**Kick-off: six-axis welding robot, 60 kg**

Integrators who build welding cells for repair and cladding shops are asking us for a six-axis robot arm on its own pedestal. It comes with a head that welds by laser or with wire, one at a time. They order from our catalogue and install it themselves. Plan for 500 a year.

**What it must do**
- Carry 60 kg, head included, centred 150 mm ahead of the tool flange and 180 mm off its axis.
- Reach 2,033 mm from the base axis to the wrist centre, all round, with no blind sector.
- Move between seams at 90°/s or more on the three main axes and 220°/s on the wrist axes. Welding itself is slow.
- Tilt the hand at least 80° each way with head and hoses fitted, however the hand is turned.
- Repeat within ±0.1 mm, for laser seams.
- Meet ISO 10218-1: the main axes stop mechanically at full load, speed and reach.

**What it must fit**
- Tool flange to ISO 9409-1-100-6-M8.
- Our present control cabinet: 400 V three-phase, 7 kVA. Its motor cable ends in a size 24B heavy-duty connector, four M4 screws on 32 × 130 mm.
- The positioners in these cells need the robot's foot 600 mm above the floor.

**Handling and service**
- At most 800 kg without pedestal and head. Customers move it with a forklift whose blades measure up to 150 × 60 mm.
- A customer's fitter must be able to change the whole wrist on site in half a shift.
- It works in smoke, grinding dust and spatter.

**Cost**
Works cost of €24,000 or less, without cabinet, laser optic and torch.

Processes and suppliers are open. Please come back with a layout, the load cases behind it and a list of what still needs testing.

---

**What the shoulder has to hold**

The shoulder decides most of this robot, so I start there. I put its axis 350 mm in front of the base axis and 815 mm above the foot. The link is 850 mm, and the forearm runs 820 mm on a line 145 mm above the elbow. Stretched out, that gives 350 + 850 + √(820² + 145²) = 2,033 mm.

The load then hangs up to 2.05 m from the shoulder: 60 × 9.81 × 2.05 = 1.21 kN m. I estimate the link at 140 kg, the arm with its motors at 100 kg and the wrist at 48 kg, centred 0.4, 0.9 and 1.6 m out. They add 2.2 kN m, so the shoulder holds about 3.4 kN m.

A counterbalance would relieve it, but it adds a wearing part and takes room beside the column. A 27 N m motor through 185:1 at 0.8 efficiency gives 4.0 kN m, and the reducer is rated at 3.72. That holds it without a balancer, but by under a tenth on estimated masses. A parallel linkage with the elbow motor down at the shoulder would also save torque, but its rods would restrict folding. I keep a plain serial arm.

The elbow needs about 1.1 kN m and its reducer gives 1.6. A motor of half the torque would do there. I still use the same 4.9 kW motor on all three main axes, and one 1.6 kW type on all three wrist axes, because two motor types serve the cost target better than four.

All six reducers are bought cycloidal units with their main bearings inside, which suits the repeatability target. Planetary gearheads would be cheaper but have more backlash, and most would need separate joint bearings. At the base the overhanging links and load tilt the joint with about 4.6 kN m; that reducer takes 11.

**Turning past a full circle**

A fixed stop takes its own width out of the circle and leaves a blind sector. A software limit alone fails the brief and risks the harness. So the column carries a peg that pushes a loose steel block along a curved track in the base, 21° each way. The axis turns ±185°, and a buffer on the block meets the track's end at 186°.

At full reach and 128°/s the links and load bring ½ × 770 kg m² × 2.23² = 1.9 kJ, and the motor's rotor adds about 0.3. The buffer takes 2.5 kJ at 60 kN. Shoulder and elbow have buffers of 2 kJ and 1 kJ, struck end on. The shoulder brings ½ × 480 × 1.78² = 0.8 kJ, its rotor 0.3 and the falling weight 0.6; the elbow brings 0.6 with its rotor, and its falling weight under 0.2.

**Keeping the wrist slim**

The wrist motors could sit in the wrist. There they would be in the spatter, make it bulky and, even at its root, add about 140 N m to the shoulder. I stand them behind the elbow and send three drives forward through nested shafts: a 50 mm tube, a 32 mm tube inside it, and a 16 mm shaft in the middle.

The outer tube drives the roll reducer. The other two turn cross shafts through mitre gears, and belts on the far side of the wrist take both drives to the bend axis. One ends at the bend reducer. The other passes through a hollow shaft and a second mitre pair to the hand's reducer. The wrist axes are therefore coupled, and the controller must correct for it.

The load's centre lies √(320² + 180²) = 367 mm from the bend axis, which makes 216 N m. Roll gives 310 and bend 320. The hand needs 106 N m and has 220. Mitre backlash of 0.16 mm on a 27.5 mm radius shrinks through 81:1 to 0.03 mm at the load, or 0.05 at the torch's tip. The hand's two mitre pairs, through 57:1, add 0.04.

**Iron below the elbow, aluminium beyond it**

Base, column and link arm are ductile iron. They sit low or near the shoulder, and their joints are clamped by screws of M10 to M20. Arm housing, wrist body and swing housing are A356 aluminium: an iron arm housing with the same 12 mm wall would weigh 2.6 times as much, and the shoulder has only 300 N m to spare.

At 500 a year, sand casting with cores suits all of these. Die-casting tools would not pay back, and weldments would need more machining and stress relief. Sand casting asks for 2° of draft on most walls, 3 to 4 mm of stock on most machined faces, and risers on the heavy hubs.

Aluminium needs care under screw heads. An M8 screw at 29 kN would press its 13 mm head into the wrist body at about 420 MPa. Washers of 21 mm bring that down to about 100 MPa, and a steel disc does the same job in the cheek of the fork. Eight such screws on a 102 mm circle hold 8 × 29 × 0.15 × 51 = 1,770 N m by friction, against a peak of 800.

Shafts and pulleys are turned steel. The shroud is rolled sheet, and most plates are laser cut. The pedestal is a welded shell, 745 mm across, between a floor plate with eight anchor holes and a deck that is faced after welding.

**Cables that survive the turning**

The cabinet's connector sits on a box at the back of the base, and a resolver board sits in its twin. Two trunks, 20 and 16 mm thick, lie in rolling loops between base and shroud. The loop's bend has a radius of about 110 mm and rolls half the column's angle. The radius is under six times the thicker trunk's diameter, and moving power cables usually ask for 7.5 or more. So a trunk rated for this bend has to be found, or the loop widened. Above, the harness enters and leaves the link arm on the joint axes, so it twists there instead of stretching. The process hoses hang outside, where they can be changed.

**Lifting it, building it, changing the wrist**

Two fork pockets stand out from the column, 188 × 88 mm inside. At 800 kg, doubled for jolts, each takes 8 kN. The right one hangs on the longer strut, which sees 8,000 × 346 / 18,000 = 154 MPa in S355 steel.

A narrow blade may lift in mid-roof, about 100 mm out from the pocket's inner wall. Counted as a bracket from that wall, a 6 mm roof would see about 860 MPa and bend, even if its whole length of 150 mm carried. The left strut is narrow and draws the load into about 76 mm of that length. So the walls are 16 mm thick, which gives 8,000 × 102 × 6 / (76 × 16²) = 252 MPa, where S355 yields at 355.

Assembly runs upward: pedestal, base with its stop, base reducer, shroud, column, shoulder drive, link arm, arm housing. The roll drive follows. The wrist body is built on the bench and screwed on through its open throat. Then come the inner shaft, the swing housing, the belts and the rear motors, and last harness, oil, zeroing and head.

To change the wrist, the fitter removes the rear middle motor with its spacer and slides two clamped hubs off the long shafts. He then turns the wrist until a flute under it faces each of the reducer's twelve case screws in turn. Gauge cartridges over V-notches let him zero the axes again. The welding head comes off whole by four screws.

**Check against the brief**

The change to the track isn't in the model below yet, and it can't be released without it. Your answer on the slower lift is needed by then too, since a balancer would change the castings.

- **Payload 60 kg:** holding torque is met on every axis but the shoulder, where 3.4 against 3.7 kN m isn't proof while the link masses are estimates. They must be weighed before release, and the link lightened if they eat up the margin. The head, with laser optic and torch for use in turn, counts for an estimated 13 kg of the 60.
- **Reach 2,033 mm, no blind sector:** met, with ±185° at the base.
- **Speed:** met by gearing, except for a steady lift of the full load at full reach, where power limits the shoulder. Other moves are to be tested at full load. The slowest main axis does 102°/s and the slowest wrist axis 245°/s. The 16 mm shaft turns at about 3,100 rpm. Its whirling speed lies between 3,300 rpm with free ends and 5,150 with the front end clamped, so it needs a run-up test. If it whirls, the hand must be slowed; 220°/s takes only 2,100 rpm.
- **7 kVA:** lifting full load at full reach and 90°/s takes 3.4 × 1.57 / 0.8 = 6.7 kW at the motor's shaft. The motor is rated at 4.9 kW, and with electrical losses the cabinet would have to give more than 7 kVA. So this is missed for a steady lift. May the controller slow that lift to 55°/s, where the shaft takes 3.4 × 0.96 / 0.8 = 4.1 kW and some power is left in case the links weigh more than I estimate? If not, the shoulder needs a balancer after all. Short peaks and combined fast moves are to be tested.
- **Tilt of 80°:** met for the head. The bare wrist bends 119° each way; with the head on I limit it to 90°, and roll and hand to ±180°. Whether the hoses have enough slack at those limits is to be tested.
- **±0.1 mm:** to be tested; if backlash spoils it, the mitre gears must be shimmed closer.
- **Mechanical stops:** missed at the base until the track's wall is thicker. The other buffers are sized; what their abutments bear at 60 and 35 kN has to be worked out, and the stops are to be crash tested. Peg and buffer also wedge the block outward. I estimate 290 MPa in the track's wall against a yield of 320, which is a thin margin. It is too thin for a stop that protects people, so the wall must be thicker; how much has to be worked out, with the room that this leaves the trunks.
- **Flange, connector, 600 mm foot height:** met, with six M8 on a 100 mm circle round a 63 mm recess, four M4 on 32 × 130 mm, and a pedestal 600 mm high.
- **800 kg:** met at a rated 680 kg. The pieces of the whole machine add up to about 6% more than rated, which still fits.
- **Forklift blades:** they fit, with 38 mm to spare in width and 28 in height. The pockets' walls are sized for a narrow blade in mid-roof with a full jolt. The lift itself still needs a proof test in that case.
- **Wrist change:** it comes off as one unit; the half shift is to be timed.
- **Smoke, dust and spatter:** joints, boxes and belts are sealed or covered; to be tested in a cell.
- **€24,000:** not costed yet; quotes and shop hours have to be added up first. The shared motors, sand castings and cut plates serve it.

One more weak spot: the wrist body has thick places that may shrink as they freeze, so the first castings should be X-rayed.

design.py (build123d, millimetres) builds the pieces and their assembly, and ends with product, the parts list, where each made piece names the folder of its shop programs. Part 1 of 5:

FILE: design.py
"""Six-axis welding robot, 60 kg payload and 2,033 mm reach, on its pedestal, with a laser and wire welding head."""

import math
from bisect import bisect
from collections import defaultdict, namedtuple
from functools import cache
from itertools import accumulate

from build123d import *


# ---------------------------------------------------------------- axes
# In each link X points forward or along the link, Y to the robot's left, where the motors stand, and Z up.
PEDESTAL_H = 600
SHOULDER_X, SHOULDER_Z = 350, 815
LINK_L, ELBOW_RISE, FOREARM_L, HAND_L = 850, 145, 820, 170
POSE = {"A1": 0, "A2": -65, "A3": 86, "A4": -8, "A5": 73, "A6": 0}
RANGE = {"A1": (-185, 185), "A2": (-135, 35), "A3": (-120, 158), "A4": (-350, 350), "A5": (-119, 119), "A6": (-350, 350)}
SPEED = {"A1": 128, "A2": 102, "A3": 128, "A4": 260, "A5": 245, "A6": 322}
RATIO = {"A1": 156, "A2": 185, "A3": 145, "A4": 59, "A5": 81, "A6": 57}

# ---------------------------------------------------------------- shop sizes
DRAFT = 2
STOCK = 3  # on machined faces of light-alloy castings
IRON_STOCK = 4
PRESS, SLIP, SEAT_PLAY = 0.04, 0.04, 0.06  # the last opens the H8 seats of bought spigots
EDGE_BREAK = 0.3  # on cut edges that a hand meets; those that the mill breaks are drawn square
# A pin beside a spigot or a round dowel is a diamond pin, which clocks the piece and takes up the scatter of their distance. By diameter: length and shank
DIAMOND_PINS = {6: (16, 9), 8: (16, 8), 10: (24, 14)}
RUBBER_FIT = 0.6  # grommets are this much larger than their holes
JOURNAL_FIT, RING_PLAY = 0.01, 0.01  # a ball bearing is tight on its k5 shaft and slides into its H6 seat
HUB_FIT, CLAMP_PLAY = 0.02, 0.03  # keyed pulleys and pinions are warmed on; clamped ones slide on
PITCH = {3: 0.5, 4: 0.7, 5: 0.8, 6: 1, 8: 1.25, 10: 1.5, 12: 1.75, 14: 1.5, 16: 2, 20: 2.5, 23: 1, 25: 1.5, 40: 1.5}
TAP_DRILL = {3: 2.5, 4: 3.3, 5: 4.2, 6: 5, 8: 6.8, 10: 8.5, 12: 10.2, 14: 12.5, 16: 14, 20: 17.5, 25: 23.5}
CLEAR = {3: 3.4, 4: 4.5, 5: 5.5, 6: 6.6, 8: 9, 10: 11, 12: 13.5, 16: 17.5, 20: 22}
SINK = {4: 8, 5: 10, 6: 11, 8: 15, 10: 18, 12: 20, 16: 26, 20: 33}
WAYS = {"+X": (1, 0, 0), "-X": (-1, 0, 0), "+Y": (0, 1, 0), "-Y": (0, -1, 0), "+Z": (0, 0, 1), "-Z": (0, 0, -1)}
UP, DOWN = (Align.CENTER, Align.CENTER, Align.MIN), (Align.CENTER, Align.CENTER, Align.MAX)

# Machined features. Each lies on a plane whose normal points out of the metal.
Flat = namedtuple("Flat", "plane d stock cored length", defaults=(0, 0))
Bore = namedtuple("Bore", "plane d depth cored lead", defaults=(0, 1))
Groove = namedtuple("Groove", "plane d width bore")
Holes = namedtuple("Holes", "kind plane points d depth through sink above")
Keyway = namedtuple("Keyway", "d start key")
Track = namedtuple("Track", "plane r width half_angle depth")
Notch = namedtuple("Notch", "plane length")


def facing(way, x=0, y=0, z=0):
    return Plane((x, y, z), x_dir=(0, 1, 0) if "X" in way else (1, 0, 0), z_dir=WAYS[way])


def radial(r, angle, z):
    return Plane((*polar(r, angle), z), x_dir=(*polar(1, angle + 90), 0), z_dir=(*polar(1, angle), 0))


def lengthwise(r, angle, z):
    """A plane on a cylinder about Z, with its x axis along the cylinder."""
    return Plane((*polar(r, angle), z), x_dir=(0, 0, 1), z_dir=(*polar(1, angle), 0))


def leaning(plane, angle, distance):
    """A plane at a distance from the origin of another, on a line that leans from its normal toward its x axis."""
    return Plane(Location(plane) * Rot(0, angle, 0)).offset(distance)


def polar(r, angle):
    return r * math.cos(math.radians(angle)), r * math.sin(math.radians(angle))


def ring(d, count, first=0):
    return tuple(polar(d / 2, first + 360 * k / count) for k in range(count))


def clusters(d, count, spread, first=0):
    return tuple(polar(d / 2, first + 360 * k / count + a) for k in range(count) for a in spread)


def corners(w, h, x=0, y=0):
    return tuple((x + i * w / 2, y + j * h / 2) for i, j in ((1, 1), (-1, 1), (-1, -1), (1, -1)))


def drilled(plane, points, d, depth, through=True, sink=0, above=0):
    """Plain holes. With sink, a counterbore of that diameter comes down to the plane from above."""
    return Holes("drill", plane, tuple(points), d, depth, through, sink, above)


def tapped(plane, points, d, depth, through=False, sink=0, above=0):
    return Holes("tap", plane, tuple(points), d, depth, through, sink, above)


def reamed(plane, points, d, depth, through=False, sink=0, above=0):
    return Holes("ream", plane, tuple(points), d, depth, through, sink, above)


def pinned(plane, points, d, depth, sink=0, above=0):
    """Blind pin holes that are reamed right down to the drill's point."""
    return Holes("pin", plane, tuple(points), d, depth, False, sink, above)


CENTRE = ((0, 0),)

# ---------------------------------------------------------------- bought drives
# Cycloidal reducers. z = 0 is the seat of the case's flange
Reducer = namedtuple("Reducer", "flange pilot out back thick front nose m bolts out_m out_bolts pin_d pin centre face_seals notch", defaults=((), None))
BASE_GEAR = Reducer(325, 284, 253, 60, 32, 84, 10, 12, ring(305, 16, 11.25), 16, clusters(150, 3, (-33, -11, 11, 33)), 10, ((110, 0),), 50, (64, 180))
SHOULDER_GEAR = Reducer(295, 255, 222, 55, 30, 84, 10, 10, ring(276, 16, 11.25), 16, BASE_GEAR.out_bolts, 10, ((98, 0),), 50, (64,), Notch(lengthwise(147.5, 120, 17), 12))
ELBOW_GEAR = Reducer(238, 202, 179, 40, 25, 64, 10, 10, ring(220, 12, 15), 12, clusters(130, 3, (-30, -10, 10, 30)), 10, ((42, 0),), 50, (64,), Notch(lengthwise(119, 240, 17), 12))
ROLL_GEAR = Reducer(190, 150, 135, 12, 47, 71, 8, 8, ring(174, 12, 15), 8, clusters(102, 2, (-39, -13, 13, 39), 90), 6, ((51, 0),), 54, (80, 118), Notch(lengthwise(75, 90, 60), 8))
BEND_GEAR = Reducer(160, 135, 118, 10, 36, 56, 8, 6, ring(147, 16, 11.25), 8, clusters(98, 3, (-22, 0, 22)) + clusters(66, 3, (-17, 17)), 6, (polar(49, 180),), 26, (32,))
TWIST_GEAR = Reducer(133, 113, 88, 24, 16, 28, 6, 5, ring(123, 12, 15), 6, clusters(77, 3, (-42, -18, 18, 42)), 6, (polar(38.5, 0),), 26)
MAIN_GEARS = BASE_GEAR, SHOULDER_GEAR, ELBOW_GEAR
THROW, DISC_T, DISCS = 0.008, 0.14, ((1, 0.3), (-1, 0.45))  # shares of the carrier and of the length; side and start of each disc
# Servomotors; the wrist motors are ordered with the 5 mm key. z = 0 is the flange's face; the shaft points to +z.
Motor = namedtuple("Motor", "square body length cap_d cap_l spigot flange m bolts shaft_d shaft_l")
MAIN_MOTOR = Motor(190, 180, 190, 155, 50, 180, 16, 12, ring(215, 4, 45), 32, 58)
WRIST_MOTOR = Motor(108, 106, 140, 92, 32, 95, 10, 8, ring(115, 4, 45), 24, 55)
SPIGOT_L, SOCKET_D, SOCKET_RISE, SOCKET_PITCH, SOCKET_L, PLUG_L = 4, 23, 16, 36, 22, 26
ELBOW_MOTOR_TURN, DRAW_GRIP = 18, 40
DRAW_THREAD = drilled(facing("+Z", z=MAIN_MOTOR.shaft_l), CENTRE, 10, 24, False)
# O-rings are squeezed by a quarter; those of the motors and of the bend reducer's case lie in the chamfer of their seat
SEAL_CORD, SEAL_DEPTH, SEAL_W, CASE_SEAL_Z, CHAMFER_CORD, SEAL_LEAD = 2, 1.5, 2.7, -10, 1.5, 2
# Sealed ball bearings, sealed needle bearings and lip seals: bore, outside, width
BEARINGS = {6002: (15, 32, 9), 6003: (17, 35, 10), 6818: (90, 115, 13), 6906: (30, 47, 9), 6907: (35, 55, 10), 6909: (45, 68, 12)}
B6002, B6003, B6818, B6906, B6907, B6909 = BEARINGS.values()
SHAFT_NEEDLE, TUBE_NEEDLE = (16, 22, 16), (30, 37, 16)
SHAFT_SEAL, CROSS_SEAL, TUBE_SEAL, NOSE_SEAL, ROLL_SEAL = (16, 22, 4), (17, 35, 7), (32, 47, 7), (40, 54, 7), (44, 72, 8)
# Circlips by seat: groove diameter, thickness, groove width, free edge, and the depth of their lugs. DIN 471 on shafts, DIN 472 in bores.
# Those at the hollow mitre gears, 30 and 47, are spiral rings for the same grooves, which have no lugs
CLIP = {14: (13.4, 1, 1.1, 18), 15: (14.3, 1, 1.1, 19), 17: (16.2, 1, 1.1, 21), 28: (26.6, 1.5, 1.6, 33), 30: (28.6, 1.5, 1.6, 35), 42: (39.5, 1.75, 1.85, 48),
        45: (42.5, 1.75, 1.85, 51), 32: (33.7, 1.2, 1.3, 28), 35: (37, 1.5, 1.6, 30), 47: (49.5, 1.75, 1.85, 41.5), 68: (71, 2.5, 2.65, 60)}
CLIP_LUGS = {14: 3.5, 15: 3.6, 17: 3.8, 28: 4.7, 42: 6.5, 45: 6.7, 32: 5.4, 35: 5.4, 68: 7.8}
# Parallel keys: height, length, depth in the shaft and in the hub. DIN 6885-1 in solid shafts, DIN 6885-3 in tubes
Key = namedtuple("Key", "height length seat hub")
KEY_W, KEY, LOW_KEY = 5, Key(5, 16, 3, 2.3), Key(3, 14, 1.9, 1.3)
# Mitre gears: distances from the apex of the pair
MITRE_MODULE, MITRE_TEETH, MITRE_FACE, MITRE_TOE, MITRE_BACK = 2.5, 22, 10, 22, 40
# The fixed bearing of each mitre gear lies between two shim packs of 0.1 to 1, in steps of 0.05. They set the gear's mounting distance and the pair's backlash,
# and leave no end play at the circlip
MITRE_BACKLASH, SHIM = 0.16, 0.5
# Toothed belts and their pulleys' grooves, ISO 13050 H8M
BELT_PITCH, BELT_W, BELT_T, BELT_CORD = 8, 12, 2.4, 0.686
PULLEY_TEETH, ROLL_TEETH, PULLEY_W, PULLEY_RIM, PULLEY_HUB = 24, 32, 14, 2, 6
GAP_DEPTH, GAP_R, GAP_FLANK, TIP_R = 3.5, 2.65, 10, 1
IDLER_TEETH, IDLER_THROW = 22, 4  # eccentric pulleys inside the two belts of the wrist, which are never bent backward
# End stops. The buffers are struck end on, and renewed after a hit; each is plugged into its seat and held by a set screw.
# Those of A1 take 2.5 kJ and those of A2 2 kJ, at 60 kN. Those of A3 take 1 kJ at 35 kN; the elbow brings 570 J at rated load and speed
BUFFER_D, BUFFER_L, ELBOW_BUFFER_D, ELBOW_BUFFER_L, BUFFER_PIN_D, BUFFER_PIN_L, BUFFER_LOCK_L, STOP_R, LUG_D = 40, 70, 30, 60, 11.9, 14, 12, 192, 44
BASE_BUFFER_L, BASE_BUFFER_R, BASE_CRUSH = 90, 187.5, 13  # length, circle and stroke in degrees of the buffers of A1
BUFFER_LEAD, ELBOW_LEAD = 29, 26  # degrees from a lug at its software limit to the foot of its buffer
# Zeroing. At A2 = -90, A3 = 90 and 0 on the other axes, the pin of a cartridge on one link stands over a V-notch on the other
GAUGE_GAP, NOTCH_DEPTH, SHORT_GAUGE, WRIST_GAUGE, LONG_GAUGE = 1, 1.5, 12, 18, 61


def buffer_hole(plane, r, angle, way, height, length=BUFFER_L):
    """Takes a buffer that lies on a chord of the circle r about the plane's normal, and points anticlockwise (1) or clockwise (-1)."""
    lean = math.degrees(math.asin((length - BUFFER_D / 2) / 2 / r))
    seat = Location(plane) * Rot(0, 0, angle) * Pos(r, 0, height) * Rot(0, 0, way * lean) * Rot(-90 * way, 0, 0)
    return drilled(Plane(seat), CENTRE, round(BUFFER_PIN_D), BUFFER_PIN_L + 1, False)


def buffer_lock(hole):
    """The thread for a buffer's set screw, which points in toward the joint's axis."""
    return tapped(Plane(Location(hole.plane) * Location(facing("+X", 24, 0, -BUFFER_PIN_L / 2))), CENTRE, 6, 19, True)


def clip_groove(seat, z, side):
    """z of the two flanks of a groove. Its ring lies against the second, and holds a face at z."""
    _, thickness, width, _ = CLIP[seat]
    return z + side * (thickness - width), z + side * thickness


def gauge_thread(notch, reach, lean, depth, above):
    """Takes the cartridge whose pin points at the plane of a notch. Its seat leaves room for an 11 mm socket."""
    return tapped(leaning(notch, lean, reach + GAUGE_GAP), CENTRE, 8, depth, True, sink=SINK[10], above=above)


def case_pin(gear):
    """A case that bears a zero notch is pinned between two of its screws."""
    return ((math.hypot(*gear.bolts[0]), 0),)


# ---------------------------------------------------------------- pedestal
PEDESTAL_D, PEDESTAL_T = 745, 10
DECK_D, DECK_PLATE, DECK_T, DECK_BORE, DECK_EDGE = 735, 30, 27, 360, 4  # lies on the shell's end and is welded inside and out
FLOOR_W, FLOOR_T, FLOOR_CORNER, FLOOR_TURN, FLOOR_BORE = 920, 20, 60, 38, 600
ANCHORS, ANCHOR_D = corners(830, 620) + corners(620, 830), 24
SHELL_H = PEDESTAL_H - FLOOR_T - DECK_T

# ---------------------------------------------------------------- base
FOOT_D, FOOT_T, FOOT_BORE, BASE_TOP, BASE_TOP_D, BASE_ROOT_D, BASE_WALL, SUMP_Z = 620, 35, 432, 412, 444, 458, 13, 334  # all inside the shroud
FOOT_BOLTS, FOOT_PINS = clusters(572, 3, (-7, 7)), ring(572, 2, 90)
SHROUD_BOLTS = ring(500, 6, 30)
DECK_THREADS, SWORD_SHANK = tapped(Plane.XY, FOOT_BOLTS, 20, DECK_T, True), 12
DECK_PINS = tuple(reamed(Plane.XY, [at], d, DECK_T, True) for at, d in zip(FOOT_PINS, (20, SWORD_SHANK)))
DECK_SEAT = Flat(Plane.XY, FOOT_D + 10, DECK_PLATE - DECK_T, 500)
DECK_CLAMPS = drilled(Plane.XY.offset(DECK_SEAT.stock), ring(420, 8), CLEAR[6], DECK_PLATE)
SOLE_BORE, SOLE_RELIEF = 520, 8
FOOT_SOLE = Flat(facing("-Z"), FOOT_D + 2, IRON_STOCK, SOLE_BORE - 30)
FOOT_GRIP = 14  # the bolt heads lie under the shroud's way off
FOOT_HOLES = drilled(facing("+Z", z=FOOT_GRIP), FOOT_BOLTS, CLEAR[20], FOOT_GRIP, sink=SINK[20], above=FOOT_T - FOOT_GRIP)
FOOT_PIN_HOLES = pinned(FOOT_SOLE.plane, FOOT_PINS, 20, 20)
SHROUD_THREADS = tapped(facing("+Z", z=FOOT_T), SHROUD_BOLTS, 8, FOOT_T - SOLE_RELIEF, True)
A1_SEAT = Flat(facing("+Z", z=BASE_TOP), BASE_GEAR.flange + 11, IRON_STOCK, 270)
A1_PILOT = Bore(A1_SEAT.plane, BASE_GEAR.pilot + SEAT_PLAY, BASE_GEAR.back + 1, 271)
A1_CASE_THREADS = tapped(A1_SEAT.plane, BASE_GEAR.bolts, BASE_GEAR.m, 26)
# From 165 degrees on, the column's peg pushes the trailing block along a track, until a buffer meets the track's end at 186
TRAIL_R, TRAIL_W, TRAIL_H, TRAIL_HALF, TRAIL_SWING, TRAIL_Z = 186, 46.6, 76, 8, 21, BUFFER_D / 2 + 1
# At the stop the block bears outward on the track's wall, which runs unbroken from end to end and flush with the cone
TRACK, TRACK_PAD = Track(Plane((0, 0, BASE_TOP), x_dir=(-1, 0, 0)), TRAIL_R, TRAIL_W + 0.4, 49.7, 40), (170, BASE_TOP_D / 2, 72)
TRACK_TOP = Track(TRACK.plane.offset(TRACK.depth), 196, 56, TRACK_PAD[2], IRON_STOCK)
TRAIL_HOLES = tuple(buffer_hole(Plane.XY, BASE_BUFFER_R, way * TRAIL_HALF, way, TRAIL_Z, BASE_BUFFER_L) for way in (1, -1))
# A pin of the block runs in a groove halfway up the wall, clear of its root, to the end of the buffers' stroke
KEEPER_W, GATE_DEPTH = 7, 4
KEEPER_GROOVE = Track(TRACK.plane.offset(TRAIL_Z - KEEPER_W / 2), 197, 32, TRAIL_SWING + BASE_CRUSH + 2, KEEPER_W)
KEEPER_PIN = pinned(radial(TRAIL_R + TRAIL_W / 2, 0, TRAIL_Z), CENTRE, 6, 13)
# With the rear shroud drawn back, either buffer's set screw is slid to the port and undone, and the buffer lifted out over the gate, under the column
TRACK_PORT = drilled(radial(BASE_TOP_D / 2, 180, BASE_TOP + TRAIL_Z), CENTRE, 8, 13)
TRACK_GATE = Track(TRACK.plane.offset(TRACK.depth - GATE_DEPTH), 215, 30, 8, GATE_DEPTH)
A1_NOTCH = Notch(Plane(Rot(0, 0, 160) * Pos(214.5, 0, BASE_TOP + TRACK.depth)), 16)
A1_DRAIN = tapped(radial(224, 60, SUMP_Z + 8), CENTRE, 14, 16)
A1_DRAIN_WAY = drilled(A1_DRAIN.plane, CENTRE, 10, 92)
BASE_EARTH = tapped(facing("+Z", *polar(286, 258), FOOT_T - 2), CENTRE, 6, 14, sink=SINK[20], above=2)

SHROUD_D, SHROUD_T, SHROUD_TOP, SHROUD_RING_T, SHROUD_RING_BORE = 530, 2, 486, 15, 480
SHROUD_H = SHROUD_TOP - FOOT_T
SHROUD_WINDOW = (200, 170)  # along the arc and high
FRONT_SHROUD_AT, REAR_SHROUD_AT, SHROUD_ARC = 38, 218, 179.6  # middle of each half
SHELF_Z, SHELF_BORE, SHELF_ARC = 152, 460, 176  # carries the harness
BAND_Z, BAND_H, BAND_T, BAND_SCREWS = 437, 40, 6, (0, 90, 122, 220, 302, 314)  # the band ties the halves
RING_Z, RING_SCREWS = FOOT_T + SHROUD_RING_T / 2, (122, 134, 220, 302, 314)
BAND_ARC, SWITCH_AT, SWITCH_LEAD = 340, 140, -24
LOOP_R, LOOP_LOW, LOOP_HIGH, LOOP_TURN, MAIN_LEADS, WRIST_LEADS = 240, 168, 395, 135, (12, 8), (10, 7)  # harness loops; power and resolver leads
BAND_HOLES = (*((angle, BAND_Z) for angle in BAND_SCREWS), (SWITCH_AT, BAND_Z + 10), (SWITCH_AT, BAND_Z - 10))
SHROUD_HOLES = (*BAND_HOLES, (SWITCH_AT, BAND_Z + SWITCH_LEAD), *((angle, RING_Z) for angle in RING_SCREWS))
RING_THREADS = tuple(tapped(radial(SHROUD_D / 2 - SHROUD_T, angle, SHROUD_RING_T / 2), CENTRE, 6, 10) for angle in RING_SCREWS)
BAND_THREADS = tuple(tapped(radial(SHROUD_D / 2 - SHROUD_T, angle, z - BAND_Z), CENTRE, 6, BAND_T, True) for angle, z in BAND_HOLES)
CLINCH_D, GASKET_T, GASKET_GAP, GASKET_STOP_D = 6.4, 3, 2, 7  # spacers hold the foam at two thirds
DUCT_W, DUCT_FRONT, DUCT_BACK, DUCT_LOW, DUCT_HIGH, DUCT_T, DUCT_BEND = 340, -205, -340, 85, 355, 2, 2
BOX_X, BOX_Z, BOX_W, BOX_H, BOX_DEPTH, BOX_WALL, BOX_CORNER, BOX_PORT, LID_T = -272, 250, 130, 156, 86, 5, 10, 44, 3
BOX_SCREWS = corners(60, 110)
BOX_RIM = Flat(facing("+Z", z=BOX_DEPTH), 210, 2)
BOX_BACK = Flat(facing("-Z"), 210, 2)
BOX_OPENING = Bore(BOX_BACK.plane, BOX_PORT, BOX_WALL + 1)
BOX_LID_THREADS = tapped(BOX_RIM.plane, corners(BOX_W - 16, BOX_H - 16), 4, 12)
BOX_HOLES = drilled(facing("+Z", z=BOX_WALL - 0.5), BOX_SCREWS, CLEAR[5], BOX_WALL, sink=SINK[6], above=1)
BOARD_W, BOARD_H, BOARD_T, BOARD_Z, BOARD_EYE, BOARD_HOLES = 90, 120, 1.6, 28, 22, corners(80, 76)
RESOLVER_PLUGS, LINK_PLUG, SWITCH_PLUG, BOARD_PLUG_H = tuple((x, y) for x in (38, -38) for y in (-22, 0, 22)), (-22, 52), (22, 52), 8
BOARD_THREADS = tapped(facing("+Z", z=BOARD_Z), BOARD_HOLES, 3, 9, sink=SINK[8], above=2)
BOX_EARTH = tapped(facing("+Z", 0, -46, 20), CENTRE, 6, 11, sink=SINK[12], above=2)
BOX_SOCKET, BOX_RIB = tapped(facing("-X", x=-BOX_W / 2 + 2, z=60), CENTRE, 25, 15, True, sink=36, above=3), (30, 40, 80)
# The motor connector, size 24B to EN 175301-801, on the right box
CONNECTOR_PLATE_T, CONNECTOR_WINDOW, CONNECTOR_FLANGE, CONNECTOR_BODY, CONNECTOR_BACK, CONNECTOR_H, HOOD_H = 6, (35, 112), (43, 140), (43, 120), 12, 28, 76
CONNECTOR_THREADS = tapped(facing("+Z", z=CONNECTOR_PLATE_T), corners(32, 130), 4, CONNECTOR_PLATE_T, True)
CONNECTOR_PLATE_HOLES = drilled(CONNECTOR_THREADS.plane, BOX_LID_THREADS.points, CLEAR[4], CONNECTOR_PLATE_T)
HOOD_GLAND = facing("-Y", 0, -92, CONNECTOR_H + 46)

# ---------------------------------------------------------------- rotating column
PLATE_D, PLATE_LOW, PLATE_HIGH, PLATE_CROWN = 600, 496, 514, 5
A1_OUT_Z, A1_FLOOR_Z, A1_MOTOR_Z, WELL_D, COLUMN_WALL = BASE_TOP + BASE_GEAR.front, 526, 550, 280, 13
A2_SEAT_Y, A2_MOTOR_Y, MOTOR_POCKET_D = -115, 80, 274
# The hood's outline at each y is a band round four circles (x, z, r): front foot, shoulder barrel, back, rear foot.
HOOD = {-119: ((178, 470, 40), (SHOULDER_X, SHOULDER_Z, 154), (180, 620, 226), (-135, 470, 40)),
        -60: ((193, 470, 40), (SHOULDER_X, SHOULDER_Z, 166), (175, 620, 234), (-153, 470, 40)),
        0: ((200, 470, 40), (SHOULDER_X, SHOULDER_Z, 171), (172, 620, 238), (-160, 470, 40)),
        140: ((150, 470, 40), (SHOULDER_X, SHOULDER_Z, 161), (178, 620, 232), (-132, 470, 40)),
        280: ((20, 470, 40), (SHOULDER_X, SHOULDER_Z, 139), (190, 620, 222), (-70, 470, 40))}
HOOD_SIDE = Plane((SHOULDER_X, 158, SHOULDER_Z), z_dir=(0.15, 1, 0.1))
HOOD_EDGE = 14
HOOD_ROOM_X = -50  # behind this the hood is solid beside the well, and feeds the hub from the riser on its side
A2_STOPS = ((-RANGE["A2"][1] - BUFFER_LEAD, 1), (BUFFER_LEAD - RANGE["A2"][0], -1))
EAR_D, EAR_T, ABUTMENT = 76, 45, (44, 48, 47)  # the abutment is so wide, long and high
LEAD_PORT, CORE_PORT = (100, 668, 36), (232, 585, 64)  # x, z, diameter
POCKET_X, POCKET_Y, POCKET_Z = -5, 246, 640
A1_HUB = Flat(facing("-Z", z=A1_OUT_Z - 8), 300, 6, 56)
A1_RECESS = Bore(A1_HUB.plane, BASE_GEAR.out + SEAT_PLAY, 8, 56)
A1_PIN = pinned(facing("-Z", z=A1_OUT_Z), BASE_GEAR.pin, BASE_GEAR.pin_d, 14)
PEG_L, PEG_COLLAR_D, PEG_COLLAR, PEG_GRIP = 40, 70, 6, 24  # meets the trailing block
PEG_SEAT = Bore(facing("-Z", TRAIL_R, 0, PLATE_LOW - 6), PEG_COLLAR_D, 6, 0, 0)
PEG_THREAD = tapped(facing("-Z", TRAIL_R, 0, PLATE_LOW), CENTRE, 16, 26, True)
A1_FILLER = tapped(radial(WELL_D / 2 + COLUMN_WALL, -115, 537), CENTRE, 14, 16)
A1_FILLER_WAY = drilled(A1_FILLER.plane, CENTRE, 8, 64)
A1_MOTOR_SEAT = Flat(facing("+Z", z=A1_MOTOR_Z), 252, IRON_STOCK, 170)
A1_MOTOR_PILOT = Bore(A1_MOTOR_SEAT.plane, MAIN_MOTOR.spigot + SEAT_PLAY, A1_MOTOR_Z - A1_FLOOR_Z, 56, SEAL_LEAD)
A1_MOTOR_THREADS = tapped(A1_MOTOR_SEAT.plane, MAIN_MOTOR.bolts, MAIN_MOTOR.m, 23)
A1_OUT_HOLES = drilled(facing("+Z", z=A1_FLOOR_Z), BASE_GEAR.out_bolts, CLEAR[16], A1_FLOOR_Z - A1_OUT_Z)
A2_SEAT = Flat(facing("-Y", SHOULDER_X, A2_SEAT_Y, SHOULDER_Z), 330, IRON_STOCK, 246)
A2_PILOT = Bore(A2_SEAT.plane, SHOULDER_GEAR.pilot + SEAT_PLAY, SHOULDER_GEAR.back + 1, 247)
A2_CASE_THREADS = tapped(A2_SEAT.plane, SHOULDER_GEAR.bolts, SHOULDER_GEAR.m, 24)
A2_CASE_PIN = pinned(A2_SEAT.plane, case_pin(SHOULDER_GEAR), 6, 9)
A2_BUFFER_HOLES = tuple(buffer_hole(A2_SEAT.plane, STOP_R, angle, way, BUFFER_D / 2 + 6) for angle, way in A2_STOPS)
A2_ABUTMENTS = tuple(Plane((seat.origin.X, A2_SEAT_Y, seat.origin.Z), x_dir=seat.z_dir.cross(A2_SEAT.plane.z_dir), z_dir=A2_SEAT.plane.z_dir)
                     for seat in (hole.plane for hole in A2_BUFFER_HOLES))
A2_BUFFER_SEATS = tuple(Flat(Plane(Location(foot) * Pos(0, 12)), 24, ABUTMENT[2], 0, ABUTMENT[0]) for foot in A2_ABUTMENTS)
A2_EARS = tuple(tuple(A2_SEAT.plane.to_local_coords(foot.from_local_coords((0, IRON_STOCK - ABUTMENT[1] / 2, 0))))[:2] for foot in A2_ABUTMENTS)
A2_MOTOR_SEAT = Flat(facing("+Y", SHOULDER_X, A2_MOTOR_Y, SHOULDER_Z), 256, IRON_STOCK, 170)
A2_MOTOR_PILOT = Bore(A2_MOTOR_SEAT.plane, MAIN_MOTOR.spigot + SEAT_PLAY, 8, 172, SEAL_LEAD)
A2_MOTOR_THREADS = tapped(A2_MOTOR_SEAT.plane, MAIN_MOTOR.bolts, MAIN_MOTOR.m, 23)
POCKET_W, POCKET_H, POCKET_L, POCKET_WALL, POCKET_PLATE_T = 220, 120, 150, 16, 12  # the walls bear a narrow blade in mid-roof
STRUT_W, STRUT_H, STRUT_RUN, STRUT_SLOPE = 30, 60, 84, 36
FORK_X, FORK_Y, FORK_Z = POCKET_X - 30, POCKET_Y + POCKET_PLATE_T + STRUT_RUN + POCKET_W / 2, POCKET_Z + STRUT_RUN * math.tan(math.radians(STRUT_SLOPE))
RIGHT_PAD_X, RIGHT_PAD_Y = 136, -136  # carries the second fork pocket
POCKET_SEATS = (Flat(facing("+Y", POCKET_X, POCKET_Y, POCKET_Z), 120, IRON_STOCK), Flat(facing("-Y", RIGHT_PAD_X, RIGHT_PAD_Y, FORK_Z), 146, IRON_STOCK))
POCKET_PADS, POCKET_BOLTS, LONG_STRUT_RUN = ((90, 90), (90, 120)), (corners(62, 56), corners(62, 92)), STRUT_RUN + POCKET_Y + RIGHT_PAD_Y
POCKET_THREADS = tuple(tapped(seat.plane, bolts, 10, 22) for seat, bolts in zip(POCKET_SEATS, POCKET_BOLTS))
SLOT_X, SLOT_W, SLOT_L = -234, 48, 64  # the L-shaped harness slot
GRIP_T, GRIP_Z, BASE_TRUNKS = 12, 505, ((16, -42), (20, -66))  # diameter and y of the data and the motor trunk in the slot
SLOT_MOUTH = Flat(facing("-Z", SLOT_X - 40, 0, PLATE_HIGH + 6), SLOT_W, 30, 0, 80)
SLOT_END = Flat(Plane((SLOT_X, -SLOT_L / 2, PLATE_HIGH + 6), x_dir=(0, 1, 0), z_dir=(0, 0, -1)), SLOT_W, 30, 0, SLOT_L)
SLOT_COVER_SEAT = Flat(Plane((-280, 0, PLATE_HIGH + 2), x_dir=(0, 1, 0), z_dir=(0, 0, 1)), 56, 3, 0, 110)
SLOT_COVER_THREADS = tapped(SLOT_COVER_SEAT.plane, ((40, -4), (-40, -4)), 6, 25, True)
SLOT_COVER, SLOT_COVER_HOLES = (104, 52, 28, 3), ((40, 30), (-40, 30))  # width, lying leg, hanging leg, thickness
VANE_AT, VANE_R, VANE, VANE_HOLES = -36, 297, (66, 38, 135, 5), ((20, 26), (-20, 26))
VANE_SEAT = Flat(Plane((*polar(VANE_R - VANE[1] / 2, VANE_AT), PLATE_LOW), x_dir=(*polar(1, VANE_AT + 90), 0), z_dir=(0, 0, -1)), 48, 4, 0, 70)
VANE_THREADS = tapped(VANE_SEAT.plane, ((20, -7), (-20, -7)), 6, 21, True)
PLATE_DRAINS = drilled(facing("-Z", z=PLATE_LOW - PLATE_CROWN), (polar(284, a) for a in (58, *range(114, 157, 14), -128, -142, -156)), CLEAR[6], 28)
# Harness distributors. Their sockets stand in pairs, power first and then signals: M40 for the trunks, M23 for the motors' leads
Node = namedtuple("Node", "height trunks leads")
NODE_L, NODE_W, NODE_FOOT, NODE_BOLTS, NODE_SOCKET_L = 72, 120, (126, 56, 4), corners(110, 40), 12
TRUNK_SOCKET_D, TRUNK_PITCH, TRUNK_PLUG_L = 40, 60, 45
COLUMN_NODE = Node(98, {name: [facing(way, end * NODE_L / 2, side * TRUNK_PITCH / 2, 36) for side in (-1, 1)] for name, way, end in (("in", "-X", -1), ("out", "+X", 1))},
                   {name: [facing(way, end * NODE_L / 2, side * SOCKET_PITCH / 2, 80) for side in (1, -1)] for name, way, end in (("A1", "-X", -1), ("A2", "+X", 1))})
ARM_NODE = Node(82, {"in": [facing("+Z", 0, side * TRUNK_PITCH / 2, 82) for side in (1, -1)]},
                {"A3": [facing("-Y", side * SOCKET_PITCH / 2, -NODE_W / 2, 46) for side in (1, -1)],
                 **{name: [facing("-X", -NODE_L / 2, y, 28 + z) for z in (SOCKET_PITCH, 0)] for name, y in (("A4", 42), ("A5", 6), ("A6", -30))}})
NODE_EARTH = drilled(facing("+Z", 0, -40, COLUMN_NODE.height), CENTRE, 6, 12, False)
COLUMN_NODE_SEAT = Flat(facing("+Z", 20, -222, PLATE_HIGH), NODE_W + 6, 4, 0, NODE_L)
COLUMN_NODE_THREADS = tapped(COLUMN_NODE_SEAT.plane, NODE_BOLTS, 6, 21, True)
A1_GAUGE = gauge_thread(A1_NOTCH.plane, LONG_GAUGE, 0, 24, 5)
A2_FILLER = tapped(facing("+Z", SHOULDER_X, 0, SHOULDER_Z + 171), CENTRE, 14, 28, True)
A2_DRAIN = tapped(Plane(Pos(SHOULDER_X, 0, SHOULDER_Z) * Rot(0, 145, 0)).offset(176), CENTRE, 14, 33, True)
DRAIN_BOSS_D = 50  # walls the drain of A2 off from the room in the hood
HOOD_DRAIN = tapped(Plane((346, 78, 578), x_dir=(1, 0, 1), z_dir=(5, 1, -5)), CENTRE, 14, 16, True, above=1)
DRAIN_SPOUT, SPOUT_L, SPOUT_BORE, SPOUT_CAP_THREAD = leaning(facing("+Z", z=14), 45, 0), 52, 8, drilled(facing("-Z"), CENTRE, 14, 10, False)

# ---------------------------------------------------------------- link arm
LINK_MID, LINK_WALL, LINK_OUT_Y = -275, 9, A2_SEAT_Y - SHOULDER_GEAR.front
# x along the link, z from and to, y from and to, fullness
LINK_ROWS = ((10, -150, 150, -322, -162, 4), (120, -143, 143, -336, -165, 4.5), (300, -122, 122, -362, -184, 5),
             (490, -108, 108, -382, -198, 5), (670, -110, 110, -384, -199, 5), (840, -121, 121, -366, -199, 4.5))
# x, outside radius, y of the skirt's rim, y and edge radius of the outer face, floor, opening, reducer
Hub = namedtuple("Hub", "x r rim outer edge floor opening gear")
LOWER_HUB = Hub(0, 160, A2_SEAT_Y - 3, -338, 42, 30, 206, SHOULDER_GEAR)
UPPER_HUB = Hub(LINK_L, 131, LINK_OUT_Y + ELBOW_GEAR.front - 3, -382, 30, 25, 180, ELBOW_GEAR)
COVER_T, COVER_LAP, HARNESS_PORT, HUB_EYE = 3, 16, 76, 56
HUB_LIP = 13  # round each cover; little thicker than the wall that feeds it
HubCuts = namedtuple("HubCuts", "rim land recess pin floor holes filler lid threads")


def hub_cuts(hub):
    gear, land = hub.gear, facing("+Y", hub.x, LINK_OUT_Y + 8)
    floor, lid = facing("-Y", hub.x, LINK_OUT_Y - hub.floor), facing("-Y", hub.x, hub.outer + COVER_T)
    return HubCuts(Flat(facing("+Y", hub.x, hub.rim), 2 * hub.r + 4, IRON_STOCK, gear.flange),
                   Flat(land, gear.pilot + 5, IRON_STOCK, HUB_EYE - 2), Bore(land, gear.out + SEAT_PLAY, 8, HUB_EYE),
                   pinned(land.offset(-8), gear.pin, gear.pin_d, 14), Flat(floor, hub.opening - 26, IRON_STOCK, HUB_EYE),
                   drilled(floor, gear.out_bolts, CLEAR[gear.out_m], hub.floor), tapped(floor.offset(IRON_STOCK), CENTRE, 14, hub.floor, True),
                   Flat(lid, hub.opening + 2 * COVER_LAP + 2, COVER_T + 2, hub.opening - 4), tapped(lid, ring(hub.opening + COVER_LAP, 6), 5, HUB_LIP - COVER_T + 1, True))


LOWER_CUTS, UPPER_CUTS = hub_cuts(LOWER_HUB), hub_cuts(UPPER_HUB)
LOWER_LUG_Y, UPPER_LUG_Y = -124, -175  # the tips of the stop lugs
LUG_PAD_D, LUG_PADS = 110, ((STOP_R, -190), (LINK_L - STOP_R, -215))  # x and y; they thicken the wall behind the lugs
LINK_EARTH = tapped(LOWER_CUTS.floor.plane, ((44, 0),), 6, 12)
A2_GAUGE, A3_GAUGE = (tapped(Plane(Location(facing("-Y", hub.x, LINK_OUT_Y + hub.gear.front)) * Rot(0, 0, -90) * Location(hub.gear.notch.plane)).offset(hub.r + 0.5 - hub.gear.flange / 2),
                             CENTRE, 8, 11, True) for hub in (LOWER_HUB, UPPER_HUB))

# ---------------------------------------------------------------- arm housing
ARM_REAR, ARM_FRONT, ARM_WALL, BULKHEAD_X = -195, 435, 12, -150
A3_SEAT_Y, A3_MOTOR_Y, A3_BUFFER_Y, MOTOR_PITCH, ROLL_CENTRES = LINK_OUT_Y + ELBOW_GEAR.front, 55, -181, 116, 115.5
ARM_ROWS = ((ARM_REAR - STOCK, 66, 232, -172, 172, 6), (-140, 64, 236, -171, 171, 6), (-70, 58, 240, -150, 150, 4.5), (30, 52, 243, -106, 106, 4),
            (150, 48, 243, -96, 96, 3.8), (320, 46, 243, -97, 97, 3.2), (400, 47, 243, -98, 98, 2.1), (ARM_FRONT + STOCK, 48, 242, -97, 97, 2))
CHEEK, CHEEK_EDGE = ((0, 0, 150), (247, 96, 40)), 10
CHEEK_Y = 74
KEEL, KEEL_Y = ((114, -194, 16), (128, -50, 16), (-30, -110, 16), (82, -194, 16)), (-80, 16)
ARM_PORT, FAR_PORT, KEEL_POCKET = (205, 74, 50), (*CHEEK[1][:2], 40), (88, -163, 62)  # x, z, diameter
BOOT, BOOT_D, BOOT_BORE, BOOT_R, BOOT_BEND = Plane((ARM_PORT[0], CHEEK_Y + 6, ARM_PORT[1]), x_dir=(-4, 0, 3), z_dir=(0, 1, 0)), 42, 30, 60, 60
BOOT_END = Pos(BOOT_R, 0) * Rot(0, BOOT_BEND, 0) * Pos(-BOOT_R, 0)
ARM_PADS, ARM_PAD_Z = ((300, 60, 76), (175, 60, 76), (-90, 60, 76)), 249  # x, length and width of the pads for extra loads
HOLDER_Z, CLAMP_Y, CLAMP_Z = ARM_PAD_Z + 31, -76, ARM_PAD_Z + 2
BELT_ROOM = (316, 96)
A3_SEAT = Flat(facing("-Y", y=A3_SEAT_Y), 276, STOCK, 194)
A3_PILOT = Bore(A3_SEAT.plane, ELBOW_GEAR.pilot + SEAT_PLAY, ELBOW_GEAR.back + 2, 196)
A3_CASE_THREADS = tapped(A3_SEAT.plane, ELBOW_GEAR.bolts, ELBOW_GEAR.m, 24)
A3_CASE_PIN = pinned(A3_SEAT.plane, case_pin(ELBOW_GEAR), 6, 9)
# One abutment on the far cheek, with a doubled wall behind it, carries both buffers of A3
A3_STOPS = ((RANGE["A3"][1] - 180 + ELBOW_LEAD, -1), (RANGE["A3"][0] + 180 - ELBOW_LEAD, 1))
A3_BUFFER_HOLES = tuple(buffer_hole(A3_SEAT.plane, STOP_R, angle, way, A3_SEAT_Y - A3_BUFFER_Y) for angle, way in A3_STOPS)
A3_ABUTMENT_Y, A3_LEDGE_Y = A3_BUFFER_Y - ELBOW_BUFFER_D / 2, A3_BUFFER_Y + ELBOW_BUFFER_D / 2 + 4
A3_ABUTMENT = tuple((*tuple(hole.plane.from_local_coords((across, 0, along)))[::2], 8) for hole, (_, way) in zip(A3_BUFFER_HOLES, A3_STOPS)
                    for across, along in ((16, -34), (16, -3), (-16, -3))[::way])
A3_ABUTMENT_TOP = Flat(Plane(Location(facing("-Y", y=A3_ABUTMENT_Y)) * Rot(0, 0, sum(RANGE["A3"]) / 2 - 90) * Pos(0, STOP_R)), 68, STOCK, 0, 90)
A3_BUFFER_SEATS = tuple(Flat(Plane(seat.offset(12).origin + (0, A3_LEDGE_Y - A3_BUFFER_Y, 0), x_dir=seat.x_dir, z_dir=WAYS["-Y"]), 24, A3_LEDGE_Y - A3_ABUTMENT_Y, 0, 48)
                        for seat in (hole.plane for hole in A3_BUFFER_HOLES))
A3_MOTOR_SEAT = Flat(facing("+Y", y=A3_MOTOR_Y), 256, STOCK, 150)
A3_MOTOR_PILOT = Bore(A3_MOTOR_SEAT.plane, MAIN_MOTOR.spigot + SEAT_PLAY, 8, 150, SEAL_LEAD)
A3_MOTOR_THREADS = tapped(A3_MOTOR_SEAT.plane, ring(215, 4, 45 + ELBOW_MOTOR_TURN), MAIN_MOTOR.m, 23)
A4_SEAT = Flat(facing("+X", ARM_FRONT, 0, ELBOW_RISE), 204, STOCK, 136)
SEAL_PLATE_X, SEAL_PLATE_D, SEAL_PLATE_T = 399, 146, 12  # carries the roll tube's front bearing and keeps the reducer's grease off the belts
A4_PLATE_SEAT = Bore(A4_SEAT.plane, SEAL_PLATE_D, ARM_FRONT - SEAL_PLATE_X, 139, 0)
A4_PILOT = Bore(A4_SEAT.plane, ROLL_GEAR.pilot + SEAT_PLAY, A4_PLATE_SEAT.depth - SEAL_PLATE_T, A4_PLATE_SEAT.cored)
A4_CASE_THREADS, A4_CASE_PIN = tapped(A4_SEAT.plane, ROLL_GEAR.bolts, ROLL_GEAR.m, 21), pinned(A4_SEAT.plane, case_pin(ROLL_GEAR), 6, 9)
REAR_FACE = Flat(facing("-X", ARM_REAR, 0, ELBOW_RISE), 190, STOCK, 90, 224)
# The outer motors stand on slides, which move 4 in to fit their belts and 2 out to tension them
MOTOR_PLATE, MOTOR_PLATE_T, SLIDE_W, SLIDE_CORNER, SLIDE_IN, SLIDE_OUT, SPACER_L = (110, 148), 12, 112, 50, 4, 2, 132
MOTOR_PLATE_BOLTS, SLIDE_BOLTS = corners(78, 124), corners(44, 122, -18)
REAR_THREADS = tapped(REAR_FACE.plane, MOTOR_PLATE_BOLTS + tuple((side * (MOTOR_PITCH + x), y) for side in (1, -1) for x, y in SLIDE_BOLTS), 6, 16)
REAR_PINS = pinned(REAR_FACE.plane, ((15, 61), (-15, -61)), 6, 11)
BULKHEAD_FACE, BULKHEAD_T, ROLL_BEARING_X = Flat(facing("-X", BULKHEAD_X, 0, ELBOW_RISE), 88, STOCK, 54), 25, BULKHEAD_X + 6
BULKHEAD_BORES = (Bore(BULKHEAD_FACE.plane, 62, BULKHEAD_T + 4, 56, 0), Bore(BULKHEAD_FACE.plane, B6909[1] + RING_PLAY, ROLL_BEARING_X + B6909[2] - BULKHEAD_X, 56, 0.5),
                  Groove(BULKHEAD_FACE.plane.offset(BULKHEAD_X - ROLL_BEARING_X), CLIP[68][0], CLIP[68][2], B6909[1]))
BELT_WINDOWS = tuple(Bore(facing(way, -170, y, ELBOW_RISE + 6), 36, 24, 0, 0) for way, y in (("+Y", 173), ("-Y", -173)))
PAD_FACES = tuple(Flat(facing("+Z", x, 0, ARM_PAD_Z), 100, STOCK) for x, _, _ in ARM_PADS)
PAD_THREADS = tuple(tapped(pad.plane, ((0, 29), (0, -29)), 6, 11) for pad in PAD_FACES)
ARM_NODE_SEAT = Flat(facing("-Y", 364, -104, ELBOW_RISE + 30), 90, STOCK, 0, 76)
ARM_NODE_THREADS = tapped(ARM_NODE_SEAT.plane, NODE_BOLTS, 6, 11)
KEEL_THREAD = tapped(facing("+Y", 92, KEEL_Y[1] - 1, -182), CENTRE, 8, 12, sink=SINK[12], above=1)  # for a hose kit; a screw closes it
KEEL_DRAINS = drilled(facing("+Y", KEEL_POCKET[0], KEEL_Y[1], KEEL_POCKET[1]), ring(36, 3, 30), CLEAR[6], 20)
A4_NIPPLE = tapped(facing("+Y", 418, 96, ELBOW_RISE), CENTRE, 8, 22, True, sink=SINK[12], above=2)
A4_OUTLET = tapped(Plane(Location(A4_SEAT.plane) * Location(radial(98, 205, -18))), CENTRE, 14, 14, above=1)  # opened while the reducer is greased
A4_OUTLET_WAY = drilled(A4_OUTLET.plane, CENTRE, CLEAR[8], 24)
A3_FILLER = tapped(facing("-X", -150, -20), CENTRE, 14, 21, True)

# ---------------------------------------------------------------- wrist body; x from the wrist centre
WRIST_OUT_X = ARM_FRONT + ROLL_GEAR.front - FOREARM_L
WRIST_REAR, WRIST_WALL, WRIST_WALL_X, THROAT_X, THROAT_D = WRIST_OUT_X - 6, 12, -296, -146, 126
FORK_FAR, FORK_NEAR, FAR_Y, NEAR_Y, CAP_Y = -82, 94, -104, 128, 88
CROSS5_X, CROSS6_X = -258, -190
WRIST_ROWS = ((WRIST_REAR - STOCK, -87, 87, -87, 87, 2), (-295, -87, 87, -90, 93, 2.8), (-250, -85, 85, -95, 95, 3.6), (-175, -83, 83, -99, 95, 4.5),
              (-130, -83, 83, -100, 113, 5), (-85, -83, 83, -101, 132, 6), (-30, -84, 84, -101, 133, 7), (84, -84, 84, -101, 133, 7))
BELT_CASE = ((0, 0, 74), (CROSS5_X, 0, 55))
OUTER_BEARING, CROSS_SEAL_Z = 81, 94  # from the apex to the outer bearing and to the seal of a cross shaft
CROSS_CLIP = (B6003[1], OUTER_BEARING + B6003[2] + SHIM, 1)
THROAT_EDGE = (-151, 69)  # cut back, so that the swing housing meets metal only beyond 125 degrees
WRIST_BACK = Flat(facing("-X", WRIST_REAR), 190, STOCK, 56)
WRIST_RECESS = Bore(WRIST_BACK.plane, ROLL_GEAR.out + SEAT_PLAY, 6, 58)
SLEEVE_D, SLEEVE_RIM_D, SLEEVE_RIM, SLEEVE_L = 64, 72, 4, 22
SLEEVE_SEAL_Z = 46  # an O-ring keeps the oil in when the warm casting eases its grip on the sleeve
SLEEVE_STEP = Bore(facing("-X", WRIST_OUT_X), SLEEVE_RIM_D + 1, SLEEVE_RIM, 58, 0)
SLEEVE_SEAT = Bore(facing("-X", WRIST_OUT_X + SLEEVE_RIM), SLEEVE_D, SLEEVE_L - 2, 58)
WRIST_PIN = reamed(SLEEVE_STEP.plane, ROLL_GEAR.pin, ROLL_GEAR.pin_d, 9)
# Thick washers spread the 29 kN of each screw to 105 MPa on the casting
THICK_WASHER = (8.4, 21, 4)
WRIST_HOLES = drilled(facing("+X", WRIST_WALL_X), ROLL_GEAR.out_bolts, CLEAR[8], WRIST_WALL_X - WRIST_OUT_X, sink=THICK_WASHER[1] + 1, above=STOCK + 1)
# To take the whole wrist off, A4 is turned until this flute lies before each screw of the reducer's case; a rib backs it
FLUTE_Z, FLUTE_RIB = -80, (32, 9)
SCREW_FLUTE = Flat(facing("-Z", (WRIST_REAR + THROAT_X) / 2, 0, FLUTE_Z), 18, 8, 0, THROAT_X - WRIST_REAR)
THROAT_FACE = Flat(facing("+X", THROAT_X), 156, STOCK, 118)

THROAT_BORE = Bore(THROAT_FACE.plane, THROAT_D, 10, 122)
THROAT_THREADS = tapped(THROAT_FACE.plane, ring(140, 6), 5, 11)
FAR_FACE = Flat(facing("-Y", CROSS5_X / 2, FAR_Y), 160, STOCK, 0, -CROSS5_X)
FAR_SEAT = Bore(facing("-Y", y=FAR_Y), B6818[1] + RING_PLAY, FORK_FAR - FAR_Y + 1, 109)


def shaft_bores(mouth):
    """The inner bearing of a cross shaft floats in the first bore; the outer one and its shims stand in the second, between its step and a circlip."""
    groove, _, width, _ = CLIP[B6003[1]]
    return (Bore(mouth, B6002[1] + RING_PLAY, -FAR_Y - 32, 26, 0), Bore(mouth, B6003[1] + RING_PLAY, SHIM - FAR_Y - OUTER_BEARING, B6002[1], 0.5),
            Groove(mouth.offset(FAR_Y + clip_groove(*CROSS_CLIP)[0]), groove, width, B6003[1]))


CROSS5_BORES, CROSS6_BORES = (shaft_bores(facing("-Y", x, FAR_Y)) for x in (CROSS5_X, CROSS6_X))
COVER_BOLTS = (polar(64, 45), (-164, 53), (CROSS5_X - 32, 32), (CROSS5_X - 32, -32), (-164, -53), polar(64, -45))
COVER_PINS = ((-50, -60), (-220, 49))
FAR_THREADS = tapped(FAR_SEAT.plane, COVER_BOLTS, 5, 12)
Idler = namedtuple("Idler", "x z post belt")
TWIST_IDLER, BEND_IDLER = Idler(-112, 22, 18, 576), Idler(-64, 22.5, 33, 712)  # each takes up 1.5 of belt either way
IDLER_THREADS = tapped(FAR_SEAT.plane, ((idler.x - IDLER_THROW, idler.z) for idler in (TWIST_IDLER, BEND_IDLER)), 8, 14)
FAR_PINS = reamed(FAR_SEAT.plane, COVER_PINS, 6, 9)
NEAR_FACE = Flat(facing("+Y", -25, NEAR_Y), 190, 8, 0, 60)
CAP_FACE = Flat(facing("+Y", -262, CAP_Y), 150, 8, 0, 30)
CAP_D, CAP_L = 90, 7
CAP_SEAT = Bore(facing("+Y", CROSS5_X, CAP_Y), CAP_D, CAP_L, 80)
A5_SEAT_Y = 44
A5_OUT_Y = A5_SEAT_Y + BEND_GEAR.front
A5_RECESS = Flat(facing("-Y", y=A5_OUT_Y), BEND_GEAR.out + SEAT_PLAY, A5_OUT_Y - FORK_NEAR)
# A steel disc in the cheek spreads the 29 kN of each of the bend reducer's screws to 100 MPa on the casting; pin and jacking threads lie under it.
CHEEK_DISC_D, CHEEK_DISC_T, CHEEK_DISC_GRIP, CHEEK_DISC_EYE, CHEEK_WEB = 124, 12, 5, 16, 13
CHEEK_RECESS = Flat(facing("+Y", y=A5_OUT_Y + CHEEK_WEB), CHEEK_DISC_D + 1, NEAR_Y - A5_OUT_Y - CHEEK_WEB)
A5_PIN = reamed(CHEEK_RECESS.plane, BEND_GEAR.pin, BEND_GEAR.pin_d, CHEEK_WEB, True)
A5_JACK_THREADS = tapped(CHEEK_RECESS.plane, (polar(49, 60), polar(49, -60)), 8, CHEEK_WEB, True)
A5_OUT_HOLES = drilled(CHEEK_RECESS.plane, BEND_GEAR.out_bolts, CLEAR[8], CHEEK_WEB)
CHEEK_DISC_HOLES = drilled(facing("+Z", z=CHEEK_DISC_GRIP), BEND_GEAR.out_bolts, CLEAR[8], CHEEK_DISC_GRIP, sink=SINK[8], above=CHEEK_DISC_T - CHEEK_DISC_GRIP)
# The mitre gears run in two oil baths: one in the wrist body, one in the swing housing and the bend reducer.
A5_FILLER = tapped(CHEEK_RECESS.plane, CENTRE, 14, CHEEK_WEB, True)
WRIST_FILLER, WRIST_DRAIN = (tapped(facing(way, (CROSS5_X + CROSS6_X) / 2, y, z), CENTRE, 14, 15, True) for way, y, z in (("+Z", 0, 85), ("-Z", -26, -84)))
A4_GAUGE = gauge_thread(Plane(Location(facing("+X", ARM_FRONT - FOREARM_L)) * Location(ROLL_GEAR.notch.plane)), WRIST_GAUGE, 60, 16, 22)
GEAR_COVER_D, GEAR_COVER_T, GEAR_COVER_FLAT, GEAR_BOSS_D, GEAR_BOSS_H, END_CAP_L = 152, 8, 66, 44, 23, 7
# The buffers of A5 are crush wedges, hollowed to the swing housing's nose, which meets them at 119.5 degrees. Their plates lean on the gear cover's boss.
# Payload and drive train bring 185 J at rated speed, which a wedge takes in 4.5 degrees at 25 kN; it is then renewed
WEDGE_AT, WEDGE, WEDGE_PLATE, WEDGE_SCREWS = 119.5, (64, 28, 48), (94, 40, 4), ((40, 36), (-40, 36))
# belt cover: z outward from the far face
COVER_H, COVER_WALL, COVER_DOME, COVER_DOME_D, COVER_BOSS_R = 52, 5, 66, 96, 7.5
BELT_GASKET_T = 0.5  # NBR-bound gasket paper under the rim
COVER_RIM = Flat(facing("-Z", CROSS5_X / 2), 154, 2, 60, -CROSS5_X)
COVER_HOLES = drilled(facing("+Z", z=40), COVER_BOLTS, CLEAR[5], 40, sink=SINK[5], above=COVER_H - 36)
COVER_PIN_HOLES = reamed(facing("-Z"), [(x, -y) for x, y in COVER_PINS], 6, 9)
INNER_BELT, OUTER_BELT = 108, 130  # from the wrist's middle plane to the teeth of each belt

# ---------------------------------------------------------------- swing housing and flange
SWING_D, SWING_FAR, NOSE_D, NOSE_X = 164, -72, 156, 150
FLANGE_D, FLANGE_T, FLANGE_RECESS, FLANGE_CIRCLE, FLANGE_PILOT = 125, 16, 63, 100, 4  # ISO 9409-1-100-6-M8
A6_SEAT_X = HAND_L - FLANGE_T + FLANGE_PILOT - TWIST_GEAR.front
A5_SEAT = Flat(facing("+Y", y=A5_SEAT_Y), SWING_D + 4, STOCK, 126)
A5_PILOT = Bore(A5_SEAT.plane, BEND_GEAR.pilot + SEAT_PLAY, BEND_GEAR.back + 1, 129, SEAL_LEAD)
A5_CASE_THREADS = tapped(A5_SEAT.plane, BEND_GEAR.bolts, BEND_GEAR.m, 17)
TRUNNION_D, TRUNNION_RIM_D, TRUNNION_GRIP, TRUNNION_SEAL_Z = 62, 96, 20, 66
TRUNNION_FACE = Flat(facing("-Y", y=SWING_FAR), 170, 6, 54)
TRUNNION_SEAT = Bore(TRUNNION_FACE.plane, TRUNNION_D, 39, 56)
TRUNNION_THREADS = tapped(TRUNNION_FACE.plane, ring(75, 6, 30), 5, 16)
NOSE_FACE = Flat(facing("+X", NOSE_X), NOSE_D + 16, STOCK, 126)
NOSE_RECESS = Bore(NOSE_FACE.plane, TWIST_GEAR.flange + 3, NOSE_X - A6_SEAT_X, 107)
A6_PILOT = Bore(facing("+X", A6_SEAT_X), TWIST_GEAR.pilot + SEAT_PLAY, A6_SEAT_X + FAR_Y)
A6_CASE_THREADS = tapped(A6_PILOT.plane, TWIST_GEAR.bolts, TWIST_GEAR.m, 12)
A5_DRAIN = tapped(facing("-X", -SWING_D / 2 - 1), CENTRE, 14, 26, True)
A6_FILLER = tapped(facing("-Y", 95, -NOSE_D / 2), CENTRE, 14, 26, True)  # for grease
GREASE_FLOOR_X = SWING_D / 2 + 11  # leaves a wall of 8 toward the bend reducer
A6_OUTLET = tapped(Plane(Location(facing("+X")) * Location(radial(NOSE_D / 2, -50, GREASE_FLOOR_X + 6))), CENTRE, 14, 14)  # opened while the reducer is greased
A6_OUTLET_WAY = drilled(A6_OUTLET.plane, CENTRE, CLEAR[8], 28)
A5_NOTCH = Notch(Plane((0, SWING_FAR, 66), x_dir=(0, 0, 1), z_dir=(0, -1, 0)), 8)
A6_NOTCH = Notch(lengthwise(FLANGE_D / 2, 180, 2 - FLANGE_T), 6)
A5_GAUGE = gauge_thread(A5_NOTCH.plane, WRIST_GAUGE, 30, 11, 22)
A6_GAUGE = gauge_thread(Plane(Location(facing("+X", HAND_L)) * Location(A6_NOTCH.plane)), WRIST_GAUGE, -45, 15, 22)
PINION_BORES = shaft_bores(facing("+X", -FAR_Y))

# ---------------------------------------------------------------- turned pieces, all but flange, cap and adapter
# Steps are (diameter, from z, to z); a circlip is (seat, z of the face that it bears on, side on which it lies).
# A lead is (z, height) of a cone on a step that passes through a seal or a needle bearing. All tracks of seals and needles are hardened and ground.
Turned = namedtuple("Turned", "outside inside clips cuts edge leads", defaults=((), (), (), 0.5, ()))
LEAD_SLOPE = 3
SHAFT_END, REAR_BELT, FRONT_BELT = MITRE_TOE - 3, ARM_REAR + 1, ARM_REAR + 25
MOTOR_X = ARM_REAR - MOTOR_PLATE_T
TWIST_MOTOR_X = MOTOR_X - SPACER_L
COUPLING_D, COUPLING_HUB, COUPLING_GAP = 40, 25, 16
COUPLING_X = TWIST_MOTOR_X + WRIST_MOTOR.shaft_l + COUPLING_GAP / 2
APEX5, APEX6 = FOREARM_L + CROSS5_X, FOREARM_L + CROSS6_X


def journal(bearing, start):
    return bearing[0] + JOURNAL_FIT, start, start + bearing[2]


def tip_d(teeth):
    return round(teeth * BELT_PITCH / math.pi - 2 * BELT_CORD, 2)


def pulley_steps(teeth, z=0):
    """Rim and toothed body. The two pulleys of a belt have their rims on opposite sides."""
    return (round(tip_d(teeth)) + 4, z - PULLEY_RIM, z), (tip_d(teeth), z, z + PULLEY_W)


def cross_shaft_steps(belt):
    """From the mitre gear to a pulley whose teeth begin at belt."""
    shoulder, end = belt - PULLEY_HUB, belt + PULLEY_W + PULLEY_RIM
    return Turned(((15 + JOURNAL_FIT, SHAFT_END, MITRE_BACK + B6002[2]), (21, MITRE_BACK + B6002[2], OUTER_BEARING), (17 + JOURNAL_FIT, OUTER_BEARING, shoulder),
                   (15 + JOURNAL_FIT, shoulder, end + 3)), (), ((15, MITRE_TOE, -1), (15, end, 1), (17, OUTER_BEARING + B6003[2], 1)),
                  (Keyway(15, MITRE_TOE + 1, KEY), Keyway(15, shoulder + 3, KEY)), leads=((shoulder, 0.5),))


HUB_BORE = 15 + JOURNAL_FIT - HUB_FIT
MOTOR_PULLEY = Turned(pulley_steps(PULLEY_TEETH), ((WRIST_MOTOR.shaft_d - HUB_FIT, -PULLEY_RIM, PULLEY_W),), cuts=(tapped(facing("+Y", 0, 28, PULLEY_W / 2), CENTRE, 4, 16, True),), edge=0.3)
# The tube's pulley and the twist shaft's coupling hub slide on over their keys and are clamped. Both clamp screws lie open once the A6 motor is off with its spacer.
CLAMP_NECK_D, CLAMP_NECK_L, SLIT_W, SLIT_L, COLLAR_D, COLLAR_W = 35, 30, 2, 26, 57, 15
